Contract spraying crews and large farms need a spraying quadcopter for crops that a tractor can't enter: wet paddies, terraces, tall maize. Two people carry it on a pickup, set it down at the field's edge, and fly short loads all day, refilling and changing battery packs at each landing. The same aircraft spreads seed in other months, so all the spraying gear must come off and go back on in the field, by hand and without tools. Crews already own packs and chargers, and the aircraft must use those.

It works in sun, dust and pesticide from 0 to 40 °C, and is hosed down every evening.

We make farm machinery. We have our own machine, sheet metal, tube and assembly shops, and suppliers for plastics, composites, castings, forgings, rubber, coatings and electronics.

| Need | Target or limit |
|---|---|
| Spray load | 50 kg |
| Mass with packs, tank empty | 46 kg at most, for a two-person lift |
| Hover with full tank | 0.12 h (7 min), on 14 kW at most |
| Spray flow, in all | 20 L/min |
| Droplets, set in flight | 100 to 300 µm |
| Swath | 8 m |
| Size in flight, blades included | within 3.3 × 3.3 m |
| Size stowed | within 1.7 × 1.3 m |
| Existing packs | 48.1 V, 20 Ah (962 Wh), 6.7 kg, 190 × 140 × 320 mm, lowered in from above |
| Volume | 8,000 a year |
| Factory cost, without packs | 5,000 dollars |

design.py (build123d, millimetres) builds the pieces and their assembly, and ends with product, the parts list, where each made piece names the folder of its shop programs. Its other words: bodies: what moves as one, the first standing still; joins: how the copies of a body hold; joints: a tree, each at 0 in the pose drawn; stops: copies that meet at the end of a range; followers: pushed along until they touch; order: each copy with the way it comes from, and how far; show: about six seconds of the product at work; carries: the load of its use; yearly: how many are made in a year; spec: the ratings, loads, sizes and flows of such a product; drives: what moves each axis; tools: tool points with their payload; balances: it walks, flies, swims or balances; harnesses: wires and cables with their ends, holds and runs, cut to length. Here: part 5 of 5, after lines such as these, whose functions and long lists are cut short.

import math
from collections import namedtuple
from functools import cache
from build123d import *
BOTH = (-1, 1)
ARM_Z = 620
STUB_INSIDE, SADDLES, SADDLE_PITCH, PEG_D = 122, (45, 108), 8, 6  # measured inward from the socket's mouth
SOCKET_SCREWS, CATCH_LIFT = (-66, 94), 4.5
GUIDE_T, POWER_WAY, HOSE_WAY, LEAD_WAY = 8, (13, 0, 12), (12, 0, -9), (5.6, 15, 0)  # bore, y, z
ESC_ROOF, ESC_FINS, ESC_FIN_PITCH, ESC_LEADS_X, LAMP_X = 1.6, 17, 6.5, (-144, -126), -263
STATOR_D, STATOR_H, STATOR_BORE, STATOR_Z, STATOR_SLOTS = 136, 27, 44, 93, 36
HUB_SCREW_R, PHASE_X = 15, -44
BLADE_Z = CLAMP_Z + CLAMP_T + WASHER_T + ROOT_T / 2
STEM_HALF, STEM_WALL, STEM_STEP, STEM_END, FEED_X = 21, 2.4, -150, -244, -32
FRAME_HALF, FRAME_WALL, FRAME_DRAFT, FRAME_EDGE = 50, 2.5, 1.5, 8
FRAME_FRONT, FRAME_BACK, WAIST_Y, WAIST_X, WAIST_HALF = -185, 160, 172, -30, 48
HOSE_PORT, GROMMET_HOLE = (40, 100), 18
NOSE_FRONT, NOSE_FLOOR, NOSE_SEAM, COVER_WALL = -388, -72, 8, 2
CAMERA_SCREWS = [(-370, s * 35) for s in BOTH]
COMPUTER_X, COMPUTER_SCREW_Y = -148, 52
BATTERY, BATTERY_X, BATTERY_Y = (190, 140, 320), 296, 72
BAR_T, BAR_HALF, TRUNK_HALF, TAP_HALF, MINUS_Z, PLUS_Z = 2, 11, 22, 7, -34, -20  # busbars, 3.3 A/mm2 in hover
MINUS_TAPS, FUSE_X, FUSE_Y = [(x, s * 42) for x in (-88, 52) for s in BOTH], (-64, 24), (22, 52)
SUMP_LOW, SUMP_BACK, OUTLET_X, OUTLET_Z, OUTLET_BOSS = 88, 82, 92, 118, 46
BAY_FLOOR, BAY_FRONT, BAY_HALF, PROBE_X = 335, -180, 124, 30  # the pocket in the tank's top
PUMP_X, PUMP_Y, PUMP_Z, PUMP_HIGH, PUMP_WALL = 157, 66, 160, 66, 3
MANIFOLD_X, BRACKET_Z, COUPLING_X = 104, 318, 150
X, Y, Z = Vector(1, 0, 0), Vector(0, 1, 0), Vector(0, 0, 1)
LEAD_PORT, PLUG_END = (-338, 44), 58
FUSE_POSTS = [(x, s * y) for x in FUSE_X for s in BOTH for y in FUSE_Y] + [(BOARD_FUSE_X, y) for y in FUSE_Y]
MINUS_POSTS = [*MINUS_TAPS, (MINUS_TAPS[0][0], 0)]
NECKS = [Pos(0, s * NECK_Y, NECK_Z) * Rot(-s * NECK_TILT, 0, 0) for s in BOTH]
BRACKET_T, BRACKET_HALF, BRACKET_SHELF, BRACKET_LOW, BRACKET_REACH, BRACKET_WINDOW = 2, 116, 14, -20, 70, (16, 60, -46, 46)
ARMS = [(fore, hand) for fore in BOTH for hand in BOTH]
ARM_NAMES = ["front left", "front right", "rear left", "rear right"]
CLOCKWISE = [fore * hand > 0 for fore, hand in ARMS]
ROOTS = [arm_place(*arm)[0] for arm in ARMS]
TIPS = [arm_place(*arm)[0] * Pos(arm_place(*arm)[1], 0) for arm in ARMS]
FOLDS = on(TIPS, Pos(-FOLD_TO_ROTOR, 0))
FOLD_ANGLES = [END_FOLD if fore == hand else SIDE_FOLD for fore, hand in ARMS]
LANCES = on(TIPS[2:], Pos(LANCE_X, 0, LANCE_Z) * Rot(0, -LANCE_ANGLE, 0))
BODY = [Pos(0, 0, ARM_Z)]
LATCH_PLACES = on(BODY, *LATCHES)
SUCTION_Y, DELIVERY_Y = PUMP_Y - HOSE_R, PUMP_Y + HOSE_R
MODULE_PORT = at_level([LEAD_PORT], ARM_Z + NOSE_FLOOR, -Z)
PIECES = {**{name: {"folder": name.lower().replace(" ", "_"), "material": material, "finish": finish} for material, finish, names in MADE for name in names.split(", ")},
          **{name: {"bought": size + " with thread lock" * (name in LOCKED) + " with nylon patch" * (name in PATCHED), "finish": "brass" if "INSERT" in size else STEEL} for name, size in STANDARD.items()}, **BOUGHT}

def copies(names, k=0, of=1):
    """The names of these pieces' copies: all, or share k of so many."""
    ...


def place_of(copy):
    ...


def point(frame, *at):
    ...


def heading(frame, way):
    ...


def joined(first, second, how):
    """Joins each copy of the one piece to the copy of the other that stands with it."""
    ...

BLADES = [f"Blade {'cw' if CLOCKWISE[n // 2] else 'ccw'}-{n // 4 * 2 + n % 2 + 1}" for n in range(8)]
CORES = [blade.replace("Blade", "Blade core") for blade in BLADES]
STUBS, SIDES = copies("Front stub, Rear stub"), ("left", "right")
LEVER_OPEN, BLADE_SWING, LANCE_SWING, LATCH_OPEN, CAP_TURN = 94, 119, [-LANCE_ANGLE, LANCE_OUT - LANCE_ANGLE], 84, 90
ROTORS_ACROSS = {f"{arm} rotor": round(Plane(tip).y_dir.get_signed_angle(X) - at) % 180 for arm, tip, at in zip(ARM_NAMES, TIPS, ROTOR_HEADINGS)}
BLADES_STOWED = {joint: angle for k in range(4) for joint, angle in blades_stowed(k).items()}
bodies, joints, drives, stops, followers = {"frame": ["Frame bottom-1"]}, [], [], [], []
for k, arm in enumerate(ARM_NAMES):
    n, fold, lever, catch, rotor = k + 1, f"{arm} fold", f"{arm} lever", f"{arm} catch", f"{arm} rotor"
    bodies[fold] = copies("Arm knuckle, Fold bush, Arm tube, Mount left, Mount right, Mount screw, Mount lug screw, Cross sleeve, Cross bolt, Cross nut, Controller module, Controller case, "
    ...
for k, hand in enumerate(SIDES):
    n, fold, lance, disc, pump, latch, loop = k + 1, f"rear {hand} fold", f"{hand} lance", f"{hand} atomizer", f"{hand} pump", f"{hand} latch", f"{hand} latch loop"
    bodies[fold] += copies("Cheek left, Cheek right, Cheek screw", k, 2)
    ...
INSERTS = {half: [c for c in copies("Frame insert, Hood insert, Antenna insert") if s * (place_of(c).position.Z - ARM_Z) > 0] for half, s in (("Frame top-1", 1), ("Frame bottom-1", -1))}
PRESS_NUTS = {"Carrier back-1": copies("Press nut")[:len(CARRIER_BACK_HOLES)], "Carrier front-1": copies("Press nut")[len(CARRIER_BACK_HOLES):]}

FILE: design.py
joins = [*joined("Front stub, Rear stub", "Stub knuckle", "glue"), *joined("Arm tube", "Arm knuckle", "glue"),
         *joined("Arm tube", "Mount right", "clamp"), *joined("Arm tube", "Mount left", "clamp"),
         *joined("Controller module", "Controller case", "glue"), *joined("Lamp cover", "Controller case", "glue"),
         *joined("Fold bush", "Arm knuckle", "press"), *joined("Cross sleeve", "Motor base", "press"),
         *joined("Stator", "Motor base", "glue"), *joined("Magnet ring", "Motor bell", "glue"),
         *joined("Battery", "Carrier back", "snap"), *joined("Latch pin", "Latch base", "press"), *joined("Vent valve", "Filler cap", "snap"),
         *joined("Cap gasket", "Filler cap", "press"),  # stretched over its spigot
         *[[blade, core, "overmould"] for blade, core in zip(BLADES, CORES)],
         *joined("Tie pad", "Cross tie", "glue"), *joined("Roller bearing", "Pump roller", "press"), *joined("Hose collar", "Pump hose", "glue"),
         *joined("Front seal, Back seal, Side seal", "Frame top", "glue"), *joined("Stub seal", "Front stub, Rear stub", "glue"), *joined("Nose seal", "Nose", "glue"),
         *joined("Socket seal", "Socket left, Socket right", "glue"), *joined("Well cap", "Frame top", "press"), *joined("Stub peg", "Frame bottom", "press"),
         *joined("Drain valve", "Frame bottom", "snap"), *joined("Hood grille", "Hood", "glue"),
         *joined("Rivet nut", "Cross member", "crimp"),  # each is pulled into a bulge behind the wall, which isn't drawn
         *[[nut, sheet, "press"] for sheet, nuts in PRESS_NUTS.items() for nut in nuts], *joined("Phase grommet", "Motor base", "snap"), *joined("Lid seal", "Spray lid", "glue"),
         *joined("Hood seal", "Frame top", "glue"),  # its front length is stuck to the nose's rim
         *[[c, f"Cable guide-{2 * k + 1}", "press"] for k in range(2) for c in copies("Hose way plug, Lead way plug", k, 2)],
         *joined("Tank grommet", "Tank", "snap"), *joined("Level probe, Tank outlet", "Tank grommet", "press"), *joined("Pump bearing outer", "Pump cover", "press"),
         *joined("Hose coupling, Bracket grommet", "Hose bracket", "snap"), *joined("Hose grommet", "Frame bottom", "snap"),
         *joined("Suction hose", "Tank outlet", "press"), *joined("Delivery hose", "Flow meter", "press"), *joined("Delivery hose", "Hose coupling", "press"),
         # The inserts are knurled, and melted in as they are pressed
         *joined("Hanger insert, Pump insert", "Tank", "press"), *joined("Terminal insert", "Busbar insulator", "press"),
         *[[insert, half, "press"] for half, inserts in INSERTS.items() for insert in inserts],
         *[[c, "Spray lid-1" if c == "Lead gland-3" else "Spray box-1", "snap"] for c in copies("Lead gland, Sensor gland")],
         *[[guide, tube, "press"] for k in range(4) for guide, tube in zip(copies("Cable guide", k, 4), (STUBS[k], f"Arm tube-{k + 1}"))]]
for k in range(2):
    suction, delivery = copies("Manifold", k, 2)
    joins += [[f"Flow meter-{k + 1}", delivery, "press"],  # a push-in fitting, whose collet grips and whose O-ring seals
              *[[f"Relief valve-{k + 1}", manifold, "press"] for manifold in (suction, delivery)],  # likewise
              [f"Suction hose-{k + 1}", suction, "press"],
              *[[pin, plate, "press"] for pin in copies("Roller pin", k, 2) for plate in copies("Rotor plate", k, 2)],
              *[[hose, manifold, "press"] for hose in copies("Pump hose", k, 2) for manifold in (suction, delivery)],
              *[[clamp, hose, "clamp"] for clamp, hose in zip(copies("Pump hose clamp", k, 2), 2 * copies("Pump hose", k, 2))],
              *[[clamp, f"{'Suction' if c < 2 else 'Delivery'} hose-{k + 1}", "clamp"] for c, clamp in enumerate(copies("Line clamp", k, 2))]]


def put(names, way=Z, travel=60, k=0, of=1):
    """A step for each copy; the way that it comes from is in the copy's own frame."""
    return [{"put": [c], "from": heading(place_of(c), way), "travel": travel} for c in (copies(names, k, of) if isinstance(names, str) else names)]


def together(names, way, travel):
    return [{"put": names, "from": heading(place_of(names[0]), way), "travel": travel}]


def aside(name, steps, way, travel):
    return [{"group": name, "steps": [{"put": steps[0]["put"]} if "put" in steps[0] else steps[0], *steps[1:]]}, {"put": ["@" + name], "from": list(way), "travel": travel}]


def motor_steps(k):
    def my(names, way=Z, travel=70):
        return put(names, way, travel, k, 4)
    bearings = [together(copies("Motor bearing outer, Motor bearing inner", 2 * k + b, 8), Z, 60) for b in range(2)]
    return [*my("Motor base"), *my("Phase grommet", -Z), *my("Cross sleeve"), *bearings[0], *my("Outer spacer, Inner spacer"), *bearings[1], *my("Circlip, Stator, Motor shaft, Shaft washer, Shaft screw"),
            *aside(f"bell {k + 1}", my("Motor bell") + my("Magnet ring", -Z), Z, 70)]


def lance_steps(k):
    def my(names, way=Z, travel=50):
        return put(names, way, travel, k, 2)
    atomizer = together(copies("Atomizer motor, Atomizer shaft", k, 2), Z, 50) + my("Feed valve", -X)
    stem = [*my("Stem right"), *aside(f"atomizer {k + 1}", atomizer, heading(LANCES[k], -Y), 50), *my("Stem left", -Y), *my("Stem screw"), *my("Spray disc", -Z), *my("Disc screw")]
    return [*aside(f"stem {k + 1}", stem + my("Cheek left", -Y) + my("Cheek right", Y), -Z, 80), *my("Cheek screw", Z, 110), *my("Lance knob, Lance bolt, Lance nut", Z, 80)]


def arm_steps(k):
    """An arm is built and threaded on the bench, and laid into the open frame with its tails."""
    def my(names, way=Z, travel=100):
        return put(names, way, travel, k, 4)
    outer = [*my("Arm knuckle"), *my("Fold bush"), *my("Arm tube", X), *put("Socket screw", Z, 20, 2 * k + 1, 8), *put("Cable guide", X, 90, 2 * k + 1, 8), *my("Mount right", Y),
             *aside(f"motor {k + 1}", motor_steps(k), heading(TIPS[k], -Y), 130), *aside(f"controller {k + 1}", my("Controller case, Lamp cover") + my("Controller module", -Z), Z, 100),
             *my("Mount left", -Y), *my("Mount screw, Mount lug screw, Cross washer, Cross bolt, Cross nut, Controller screw"),
             *my("Guard", X), *my("Guard screw"), *(lance_steps(k - 2) if k > 1 else [])]
    arm = [*put(STUBS[k:k + 1]), *my("Stub knuckle", X, 60), *put("Socket screw", Z, 20, 2 * k, 8), *aside(f"outer arm {k + 1}", outer, heading(TIPS[k], X), 90),
           *my("Fold pin, Pin screw, Stop screw"), *my("Fold lever", Y), *my("Lever bolt, Lever washer, Lever nut, Set screw", Z, 50), *together(copies("Catch body, Catch pin", k, 4), Z, 30),
           *put("Cable guide", -X, 30, 2 * k, 8), {"put": copies("Stub seal", k, 4), "in_place": "wound"}, *(put("Hose way plug, Lead way plug", -X, 30, k, 2) if k < 2 else [])]
    return aside(f"arm {k + 1}", arm, Z, 60)


def propeller_steps(k):
    plates, washers = copies("Clamp plate", k, 4), copies("Blade washer", k, 4)
    blades = [step for b in (2 * k, 2 * k + 1) for step in aside(f"blade {b + 1}", put([CORES[b], BLADES[b]]), Z, 60)]
    clamp = [*put(plates[:1]), *put("Clamp block, Blade sleeve", k=k, of=4), *put(washers[::2]), *blades, *put(washers[1::2] + plates[1:]), *put("Blade bolt, Blade nut", k=k, of=4)]
    return [*aside(f"propeller {k + 1}", clamp, Z, 60), *put("Hub screw", k=k, of=4)]


def pump_steps(k):
    def my(names, way=Z, travel=80):
        return put(names, way, travel, k, 2)
    plates = copies("Rotor plate", k, 2)
    rollers = [step for r in range(3 * k, 3 * k + 3) for step in aside(f"roller {r + 1}", put("Pump roller", k=r, of=6) + put("Roller bearing", -Z, 15, 2 * r, 12) + put("Roller bearing", Z, 15, 2 * r + 1, 12), Z, 60)]
    pump = [*my("Pump housing"), *together(copies("Pump motor, Pump shaft", k, 2), Z, 120), *my("Pump motor screw"),
            *aside(f"pump rotor {k + 1}", put(plates[:1]) + my("Roller pin") + rollers + put(plates[1:]), -Z, 70), *my("Rotor shim", -Z, 20),
            *[{"put": [hose], "in_place": "threaded"} for hose in copies("Pump hose", k, 2)],
            *aside(f"pump cover {k + 1}", my("Pump cover") + together(copies("Pump bearing outer, Pump bearing inner", k, 2), Z, 20), -Z, 30),
            *my("Pump cover screw"), *my("Hose collar", X, 45), *my("Pump hose clamp", Z, 20), *my("Manifold", X, 30), *my("Flow meter", Z, 30), *my("Relief valve", X, 30)]
    return [*aside(f"pump {k + 1}", pump, X, 160), *my("Pump screw", Z, 130),
            *[{"put": [c], "in_place": "threaded"} for c in copies("Suction hose, Delivery hose", k, 2)],  # bent by hand and pushed on at each end
            *[{"put": [c], "in_place": "opened"} for c in copies("Line clamp", k, 2)]]  # they open wide, and are squeezed shut in place


def bearer_steps(k):
    shoes = [step for shoe, s in zip(copies("Cross shoe", k, 2), BOTH) for step in put([shoe], Y * s, 40)]
    return aside(f"bearer {k + 1}", put("Cross member, Rivet nut", Z, 20, k, 2) + shoes, Y, 60)


def cap_steps(k):
    neck, name = NECKS[k], f"cap {k + 1}"
    return [aside(name, put("Filler cap, Vent valve", Z, 20, k, 2) + put("Cap gasket", -Z, 30, k, 2), Z, 0)[0],
            {"put": ["@" + name], "turn": {"at": point(neck, 0, 0, 0), "axis": heading(neck, Z), "angle": CAP_TURN}, "from": heading(neck, Z), "travel": 30}]


def latch_steps(k):
    """The latches stand open, their loops swung out, while the platform is lowered onto its posts; then they are hooked on and shut."""
    return [*aside(f"latch {k + 1}", put("Latch lever, Latch trunnion", X, 80, k, 2) + put("Latch spacer", Z, 30, k, 2), heading(LATCH_PLACES[k], Z), 60),
            *put("Latch pin", Z, 22, k, 2), *together(copies("Latch catch body, Latch catch pin", k, 2), Z, 15), *put("Latch loop", -Y, 30, k, 2), *put("Loop nut", Z, 12, k, 2)]


def leg_steps(k):
    sleeves = copies("Leg sleeve", k, 2)
    return [*aside(f"front leg {k + 1}", put("Front leg", k=k, of=2) + put(sleeves[:2]), -X, 120), *aside(f"rear leg {k + 1}", put("Rear leg", k=k, of=2) + put(sleeves[2:]), X, 120)]


def carrier_steps():
    steps = []
    for k, hand in enumerate(SIDES):
        steps += aside(f"carrier {hand}", put(f"Carrier {hand}") + put("Pack pad, Pad screw", Z, 20, k, 2), -Z, 110)
    steps += put("Carrier screw")
    for k, (sheet, nuts) in enumerate(PRESS_NUTS.items()):
        steps += aside(f"cross sheet {k + 1}", put([sheet, *nuts], -Z, 10) + put("Pack guide, Guide screw", Z, 20, k, 2), -Z if k else X, 70)
    return steps + put("Carrier back screw")


platform = [*put("Frame bottom"), *put(INSERTS["Frame bottom-1"] + copies("Hose grommet, Drain valve"), Z, 12), *put("Stub peg"),
            *aside("insulator", put("Busbar insulator, Terminal insert"), Z, 60), *put("Insulator screw"),
            *[step for k, hand in enumerate(SIDES) for step in aside(f"socket {hand}", put(f"Socket {hand}") + put("Socket seal", -X, 90, k, 2), Z, 60)],
            *put("Minus busbar, Plus busbar, Arm fuse, Board fuse"), *[step for k in range(4) for step in arm_steps(k)], *put("Terminal screw"),
            *aside("upper shell", put(["Frame top-1", *INSERTS["Frame top-1"]], Z, 12) + put("Handle")
                   + [step for n, nut in enumerate(copies("Handle nut")) for step in put([nut], heading(place_of(nut).inverse(), Y * (1 if n < 2 else -1)), 30)]
                   + put("Handle bolt") + [{"put": [c], "from": [0, 0, -1], "travel": 20} for c in copies("Front seal, Back seal, Side seal")], Z, 70),
            *put("Frame nut, Frame washer, Frame screw, Well cap, Battery socket screw, Side cover, Lashing eye, Side cover screw, Corner bar, Corner screw, Latch base, Latch screw"),
            *latch_steps(0), *latch_steps(1), *put("Radio antenna, GNSS antenna, Antenna screw"), *carrier_steps(),
            *put("Flight computer, Computer screw"), *aside("nose", put("Nose, Nose seal", X, 20), -X, 60), *put("Nose screw", Z, 20), *put("Radar", -X), *put("Radar screw", Z, 20),
            *put("Camera unit", -Z), *put("Module socket", -Z, 100), *put("Socket nut, Camera screw, Distribution board", Z, 90), *put("Board screw", Z, 90, 0, 2)]
order = [{"put": ["Rail left-1"]}, *[step for k in range(2) for step in bearer_steps(k)], *put("Rail right", Y),
         *put("Cross member screw, Seat post, Seat screw, Latch keeper, Keeper screw", Z, 80),
         *aside("tank", put("Tank, Hanger insert, Pump insert, Tank grommet", Z, 20) + put("Level probe", Z, 240) + put("Tank outlet, Strainer plug, Hose bracket", X, 160)
                + put("Bracket screw, Bracket grommet", Z, 30) + put("Hose coupling", -Z, 40), -Z, 100),
         *put("Tank screw", Z, 20), *pump_steps(0), *pump_steps(1),
         *aside("tie", put("Cross tie, Tie pad") + put("Tie clamp", -Z) + put("Tie bolt, Tie nut"), -Z, 60),
         *leg_steps(0), *leg_steps(1), *put("Leg bolt", Z, 55),
         *[{"put": [nut], "path": [heading(place_of(nut), Z * 9), [0, -math.copysign(20, place_of(nut).position.Y), 20]]} for nut in copies("Leg nut")], *put("Leg clamp, Leg clamp screw, Leg clamp nut", Z, 30),
         *put("Spray box, Spray box screw, Spray board", Z, 90), *put("Board screw", Z, 90, 1, 2), *put("Sensor gland", Z, 20),
         *put(["Lead gland-1", "Lead gland-2"], Z, 20), *aside("lid", put("Spray lid, Lid seal", -Z, 20), Z, 20), *put(["Lead gland-3"], Z, 20), *put("Spray lid screw"), *cap_steps(0), *cap_steps(1),
         *aside("platform", platform, Z, 120), *put("Module plug", Z, 20),
         *put("Hood seal", Z, 100), *aside("canopy", put("Hood, Red cover", Z, 100) + put("Cover screw, Hood grille", Z, 20), Z, 100), *put("Hood screw"),
         *[step for k in range(4) for step in propeller_steps(k)], *put("Battery", Z, 340)]


def each(kind, values):
    return {f"{name} {kind}": value for name, value in zip(ARM_NAMES if len(values) == 4 else SIDES, values)}


show = [{"move": {**each("rotor", [rest + (-1800 if cw else 1800) for rest, cw in zip(ROTORS_ACROSS.values(), CLOCKWISE)]),
                  **each("pump", (720, -720)), **each("atomizer", (2880, 2880))}, "seconds": 3, "steady": True},
        {"move": {**BLADES_STOWED, **each("lance", 2 * LANCE_SWING[:1]), **each("catch", 4 * [CATCH_LIFT + 0.5])}, "seconds": 1},
        {"move": each("lever", 4 * [LEVER_OPEN]), "seconds": 0.5},
        {"move": each("fold", FOLD_ANGLES), "seconds": 1.8}]


# Supply and signals
#   48 V, 290 A in loaded hover, 750 A for seconds at full thrust: two 13S packs, each with its own switch and protection, feed the busbars through their sockets.
#   Each rotor takes 70 A in hover, 100 A at its rating and 188 A at full thrust: 150 A fuse, 2 x 12 mm2 to its controller, and 3 x 12 mm2 on to the stator, all on 8 mm bullets.
#   48 V, 13 A: a 20 A fuse feeds the distribution board, which fuses each atomizer (5 A) and the module's lead (6.3 A).
#   12 V, 3 x 1 A: converters on that board for the radar, the cameras and the flight computer, which takes the four antennas by coax and the cameras' video by Ethernet.
#   Each controller takes its throttle by a PWM pair of its own. The flight CAN bus, at 250 kbit/s for its long stubs, backs that up, and carries the radar and the packs' charge and alarms.
#   The wet gear (atomizers and module) has the computer's second, isolated CAN port, so that a short there stops no rotor.
#   The spray board fuses each pump (4 A), sets its speed by PWM and its way by DIR (they are plumbed mirrored, and turn opposite ways), and makes 5 V for the sensors.
#   There is no stop button: a disarm command stops all drives, as does the loss of both throttle signals, and the packs' switches cut the bus.
def end(on_copy, by, frame, at, out, **more):
    return {"on": on_copy, "by": by, "at": point(frame, *at), "out": heading(frame, Vector(out).normalized()), **more}


def plug(board, number, **more):
    return {"board": f"{board} board-1", "ref": f"J{number}", "keyed": "by cut length and a coloured sleeve", **more}


def hold(copy, at=(0, 0, 1), along=Z):
    return {"by": copy, "at": point(place_of(copy), *at), "along": heading(place_of(copy), along)}


def taped(copy, at, along):
    return {"by": "tape", "on": copy, "at": point(BODY[0], *at), "along": list(along)}


def guides(k, way):
    return {name: hold(copy, (GUIDE_T / 2, *way[1:]), X) for name, copy in zip(("stub", "tube"), copies("Cable guide", k, 4))}


def terminal(x, y, z, out):
    screw = min(copies("Terminal screw"), key=lambda c: (place_of(c).position - Vector(x, y, ARM_Z + z)).length)
    return end(screw, "ring M5", BODY[0], (x, y, z), out, row=[0, 0, 1], fitted_in_place=True)


def cable(kind, first, second, nets, amps, **more):
    """Pins in the order of the nets; a supply and its return come first."""
    colours = ("red", "black", "yellow", "green", "white", "brown", "blue", "grey", "pink", "violet")[2 * (not amps):]
    return {"kind": kind, "from": first, "to": second, **more, "cores": [[net, str(n), str(n), colour, amps if amps and n < 3 else 0.05] for n, (net, colour) in enumerate(zip(nets.split(), colours), 1)]}


def in_frame(*points):
    return [point(BODY[0], *p) for p in points]


def through_fold(k, way):
    return [point(FOLDS[k], x, *way[1:]) for x in (-150, 0, 150)]


# An arm's wires and hose are threaded before its mount is closed; each harness is listed at the step where its inner end is connected
harnesses, WIRED, FUSE_TOP, BULLETS = [], "Board screw-4", PLUS_Z + BAR_T + 1, {"amps": 150, "mm2": 16, "keyed": "by the colour of the sleeves"}
for k, (arm, (fore, hand)) in enumerate(zip(ARM_NAMES, ARMS)):
    n, rear = k + 1, fore > 0
    to_hub = [435, *in_frame((-185, hand * 21, -8), (-60, hand * 26, 18), (50, hand * 75, 24))] if rear else [120, *in_frame((-185, hand * 30, -20)), "floor", 130, *in_frame((-138, hand * 85, -22), (-158, hand * 120, 10))]
    on_floor = {} if rear else {"floor": taped("Frame bottom-1", (-146, hand * 50, FRAME_WALL + 2.3 - FRAME_HALF), (0.3, hand, 0))}
    harnesses += [
        {"name": f"Arm {arm}", "after": copies("Terminal screw")[-1],
         "ends": {"plus": terminal(FUSE_X[rear], hand * FUSE_Y[1], FUSE_TOP, (fore, hand * (0.6 if rear else 1), 0)),
                  "minus": terminal(*MINUS_TAPS[k], MINUS_Z + BAR_T, (0.3 if rear else -1, hand, 0)), "hub": plug("Distribution", 2 + k, after=WIRED),
                  "esc": end(f"Controller module-{n}", "bullet", TIPS[k], (ESC_LEADS_X[0], 0, 18), -X, row=heading(TIPS[k], Y), pitch=11, after=f"@controller {n}", **BULLETS),
                  "signal": end(f"Controller module-{n}", "JST GH 4", TIPS[k], (ESC_LEADS_X[0], 0, 9.5), -X, row=heading(TIPS[k], Y), after=f"@controller {n}")},
         "holds": {"fork": {"at": point(ROOTS[k], -STUB_INSIDE - 20, 0, 16), "along": heading(ROOTS[k], X)}, "split": {"at": point(TIPS[k], -190, *POWER_WAY[1:]), "along": heading(TIPS[k], X)},
                   **on_floor, **guides(k, POWER_WAY)},
         "runs": [["plus", (149, 140)[rear], "fork"], ["minus", (145, 135)[rear], "fork"], ["hub", *to_hub, "fork"],
                  {"via": ["fork", 37, "stub", (620, 648)[rear], *through_fold(k, POWER_WAY), "tube", 26, "split"], "cover": "braid"}, ["split", 33, "esc"], ["split", 44, "signal"]],
         "wires": [["+48V", "plus.1", "esc.1", "12 mm2 silicone red", 70], ["GND", "minus.1", "esc.2", "12 mm2 silicone black", 70]],
         "cables": [cable("4x0.14 twisted pair cable", "hub", "signal", f"PWM{n} RETURN{n} CANH CANL", 0)]},
        {"name": f"Phases {arm}", "after": f"@controller {n}",
         "ends": {"esc": end(f"Controller module-{n}", "bullet", TIPS[k], (ESC_LEADS_X[1], 0, 18), X, row=heading(TIPS[k], Y), pitch=11, **BULLETS),
                  "motor": end(f"Stator-{n}", "lead", TIPS[k], (PHASE_X, 0, STATOR_Z), -Z, row=heading(TIPS[k], Y), pitch=7)},
         "runs": [{"via": ["esc", 130, point(TIPS[k], -62, 0, 26), point(TIPS[k], PHASE_X - 1, 0, 60), "motor"], "cover": "braid"}],
         "wires": [[phase, f"esc.{p}", f"motor.{p}", "12 mm2 silicone black", 82] for p, phase in enumerate("UVW", 1)]}]
for k, (name, s) in enumerate(zip(SIDES, BOTH)):
    n, tip, lance, letter = k + 1, TIPS[k + 2], LANCES[k], name[0].upper()
    up_the_back = [[PUMP_X, s * PUMP_Y, BRACKET_Z + BRACKET_SHELF]]
    harnesses += [
        {"name": f"Hose {name}", "after": "Module plug-1",
         "ends": {"module": end(f"Hose coupling-{n}", "fitting", place_of(f"Hose coupling-{n}"), (0, 0, BRACKET_SHELF + 20), Z),
                  "valve": end(f"Feed valve-{n}", "fitting", lance, (FEED_X, 0, STEM_STEP + 14), Z, after=f"Feed valve-{n}")},
         "holds": {"floor": hold(f"Hose grommet-{n}"), **guides(k + 2, HOSE_WAY)},
         "runs": [["module", 272, [105, s * HOSE_PORT[1], 425], [52, s * HOSE_PORT[1], 480], "floor", 153, "stub", 648, *through_fold(k + 2, HOSE_WAY), "tube", 390, point(tip, -100, 0, -9), point(lance, -22, 0, 0), "valve"]],
         "cables": [{"kind": "black spiral-reinforced PU hose", "d": HOSE_WAY[0], "from": "module", "to": "valve"}]},
        {"name": f"Atomizer {name}", "after": WIRED,
         "ends": {"hub": plug("Distribution", 6 + k, fitted_in_place=True), "motor": end(f"Atomizer motor-{n}", "M8 4", lance, (0, 0, STEM_END + 7), Z, after=f"@atomizer {n}")},
         "holds": guides(k + 2, LEAD_WAY),
         "runs": [["hub", 495, *in_frame((-185, s * 8, -8), (-60, s * 14, 22), (60, s * 60, 32)), point(ROOTS[k + 2], -STUB_INSIDE - 30, 20, 8),
                   "stub", 642, *through_fold(k + 2, LEAD_WAY), "tube", 493, point(tip, -90, 12, 0), point(tip, -30, 4, -30), point(lance, -11, 5, 0), point(lance, -8, 0, -170), "motor"]],
         "cables": [cable("4x0.5 flex cable", "hub", "motor", f"+48V_{letter} GND SPRAY_H SPRAY_L", 3.8)]},
        {"name": f"GNSS {name}", "after": WIRED,
         "ends": {"antenna": end(f"GNSS antenna-{n}", "lead", place_of(f"GNSS antenna-{n}"), (0, 0, 0), -Z),
                  "computer": end("Flight computer-1", "SMA", place_of("Flight computer-1"), (30, s * 34, 18), X, fitted_in_place=True, keyed="coloured sleeve")},
         "runs": [["antenna", 355, point(ROOTS[k], -78, -s * 22, 32), point(ROOTS[k], -100, -s * 56, 30), *in_frame((-90, s * 130, 30), (-72, s * 50, 32), (-78, s * 36, 58)), "computer"]],
         "cables": [{"kind": "coax", "d": 1.8, "from": "antenna", "to": "computer"}]},
        {"name": f"Radio {name}", "after": WIRED,
         "ends": {"antenna": end(f"Radio antenna-{n}", "lead", place_of(f"Radio antenna-{n}"), (0, 0, -8), -Z),
                  "computer": end("Flight computer-1", "SMA", place_of("Flight computer-1"), (30, s * 14, 18), X, fitted_in_place=True, keyed="coloured sleeve")},
         "runs": [["antenna", 410, *[point(ROOTS[k + 2], x - SADDLES[1], 0, 31) for x in (15, -15)], *in_frame((30, s * 120, 34), (14, s * 50, 38), (-20, s * 16, 62)), "computer"]],
         "cables": [{"kind": "coax", "d": 1.8, "from": "antenna", "to": "computer"}]},
        {"name": f"Pump {name}", "after": "Lead gland-2",
         "ends": {"board": plug("Spray", 2 + k, fitted_in_place=True), "motor": end(f"Pump motor-{n}", "lead", place_of(f"Pump motor-{n}"), (0, 0, 76), Z)},
         "holds": {"gland": hold(f"Lead gland-{n}")}, "runs": [["motor", 290, *up_the_back, [90, s * 52, 440], "gland", 63, "board"]],
         "cables": [cable("5x0.34 cable", "board", "motor", f"+48V_{letter} GND PWM_{letter} TACH_{letter} DIR_{letter}", 2.1)]},
        {"name": f"Battery {name}", "after": copies("Terminal screw")[-1],
         "ends": {"hub": plug("Distribution", 13 + k, after=WIRED), "socket": end(f"Socket {name}-1", "lead", BODY[0], (FRAME_BACK, s * (BATTERY_Y + 10), -30), -X)},
         "holds": {name: taped("Frame bottom-1", (x, s * 78, FRAME_WALL + 1.9 - FRAME_HALF), (-1, 0, 0)) for name, x in (("aft", 100), ("middle", 0), ("fore", -105))},
         "runs": [["socket", 65, "aft", 105, "middle", 110, "fore", 190, *in_frame((-145, s * 60, -24), (-185, s * 33, -9)), "hub"]],
         "cables": [cable("2x0.14 twisted pair cable", "hub", "socket", "CANH CANL", 0)]},
        {"name": f"Flow meter {name}", "after": "Lead gland-2",
         "ends": {"board": plug("Spray", 4 + k, fitted_in_place=True), "meter": end(f"Flow meter-{n}", "lead", place_of(f"Flow meter-{n}"), (-11, -s * 8, 30), -X)},
         "holds": {"gland": hold(f"Sensor gland-{2 * k + 1}")}, "runs": [["meter", 405, [205, s * 75, 275], [186, s * 40, 330], [90, s * 26, 430], "gland", 65, "board"]],
         "cables": [cable("3x0.25 cable", "board", "meter", f"+5V GND FLOW_{letter}", 0.02)]}]
harnesses += [
    {"name": "Level probe", "after": "Lead gland-2",
     "ends": {"board": plug("Spray", 6, fitted_in_place=True), "probe": end("Level probe-1", "lead", place_of("Level probe-1"), (0, 0, 16), Z)},
     "holds": {"gland": hold("Sensor gland-2")}, "runs": [["probe", 160, "gland", 65, "board"]], "cables": [cable("3x0.25 cable", "board", "probe", "+5V GND LEVEL", 0.02)]},

    {"name": "Board supply", "after": WIRED,
     "ends": {"plus": terminal(*FUSE_POSTS[-1], FUSE_TOP, (-1, -0.7, 0)), "minus": terminal(*MINUS_POSTS[-1], MINUS_Z + BAR_T, -X), "hub": plug("Distribution", 1)},
     "holds": {"fork": {"at": point(BODY[0], -140, 10, -24), "along": [-1, 0, 0]}},
     "runs": [["plus", 130, *in_frame((-56, 36, -2), (-100, 16, -12)), "fork"], ["minus", 45, "fork"], {"via": ["fork", 135, *in_frame((-185, 13, -24), (-235, 26, -22)), "hub"], "cover": "twisted"}],
     "wires": [["+48V", "plus.1", "hub.2", "AWG16 silicone red", 13], ["GND", "minus.1", "hub.1", "AWG16 silicone black", 13]]},
    {"name": "Module socket", "after": WIRED,
     "ends": {"hub": plug("Distribution", 8), "socket": end("Module socket-1", "lead", MODULE_PORT[0], (0, 0, -12), -Z)},
     "runs": [{"via": ["hub", 90, *in_frame((-313, 42, -22)), "socket"], "cover": "twisted"}],
     "wires": [[net, f"hub.{p}", f"socket.{p}", f"AWG20 silicone {colour}", amps] for net, p, _, colour, amps in cable("", "", "", "+48V_M GND SPRAY_H SPRAY_L", 4.4)["cores"]]},
    {"name": "Module lead", "after": "Lead gland-3",
     "ends": {"board": plug("Spray", 1, fitted_in_place=True, after="Lead gland-2"),
              "platform": end("Module socket-1", "M12 power", MODULE_PORT[0], (0, 0, PLUG_END), Z, drawn="Module plug-1", after="Module plug-1")},
     "holds": {"gland": hold("Lead gland-3")},
     "runs": [["board", 52, "gland"], {"via": ["gland", 395, [-175, -40, 535], [-270, -75, 500], [-335, -45, 448], [-338, 15, 446], "platform"], "cover": "red sleeve"}],
     "cables": [cable("4x0.5 cable", "board", "platform", "+48V GND SPRAY_H SPRAY_L", 4.4)]},
    {"name": "Computer signals", "after": WIRED,
     "ends": {"hub": plug("Distribution", 12), "computer": end("Flight computer-1", "JST GH 8", place_of("Flight computer-1"), (-30, -33, 12), -X, row=[0, 1, 0])},
     "holds": {"wall": taped("Nose-1", (-262, -69.4, -2), (0, 0, 1))}, "runs": [["hub", 63, "wall", 130, *in_frame((-235, -48, 48)), "computer"]],
     "cables": [cable("8x0.14 twisted pair cable", "hub", "computer", "PWM1 PWM2 PWM3 PWM4 VBUS GND SPRAY_H SPRAY_L", 0)]},
    {"name": "Video", "after": WIRED,
     "ends": {"camera": end("Camera unit-1", "lead", BODY[0], (CAMERA_SCREWS[0][0], 3.5, NOSE_FLOOR), Z),
              "computer": end("Flight computer-1", "JST GH 4", place_of("Flight computer-1"), (-30, 22, 12), -X, row=[0, 1, 0])},
     "runs": [["camera", 270, *in_frame((-345, 22, 0), (-270, 24, 50)), "computer"]], "cables": [cable("4x0.14 twisted pair cable", "camera", "computer", "TX+ TX- RX+ RX-", 0)]},
    *[{"name": name, "after": WIRED, "ends": {"hub": plug("Distribution", 9 + k), "unit": end(f"{name}-1", "lead", BODY[0], at, out)},
       "runs": [["hub", (110, 110, 205)[k], *in_frame(by), "unit"]], "cables": [cable("4x0.25 cable", "hub", "unit", f"+12V_{k + 1} GND CANH CANL", 0.9)]}
      for k, (name, at, out, by) in enumerate((("Radar", (NOSE_FRONT + 2, 0, -12), X, (-325, 8, -16)), ("Camera unit", (CAMERA_SCREWS[0][0], -3, NOSE_FLOOR), Z, (-338, -10, -26)),
                                               ("Flight computer", (COMPUTER_X - 30, -20, FRAME_HALF + 12), -X, (-280, -26, 30))))]]

product = {
    "name": "Agricultural spraying quadcopter drone",
    "yearly": 8000,
    "pieces": PIECES,
    "bodies": bodies,
    "joins": joins,
    "joints": joints,
    "followers": followers,
    "drives": drives,
    "stops": stops,
    "tools": [{"on": "Tank-1", "at": [0, 0, BAY_FLOOR], "payload_kg": 50}],
    "balances": True,  # it flies
    "harnesses": harnesses,
    "order": order,
    "show": show,
    "carries": [{"on": ["Tank-1"], "newtons": 490}],
    "spec": {"grams": 46000, "volts": 48, "watts": 14000, "run_hours": 0.12, "rpm": 2700, "use": "outdoor",
             "loads": [{"on": f"Motor base-{k + 1}", "newtons": 480, "way": [0, 0, 1], "at": point(TIPS[k], 0, 0, BLADE_Z)} for k in (0, 2)],  # full thrust, on a front and a rear arm
             "flows": [{"of": "water", "bar": 2, "in": [OUTLET_X - 8, 0, OUTLET_Z], "out": [COUPLING_X, s * DELIVERY_Y, BRACKET_Z + BRACKET_SHELF + 15], "bore": 7} for s in BOTH]},
}
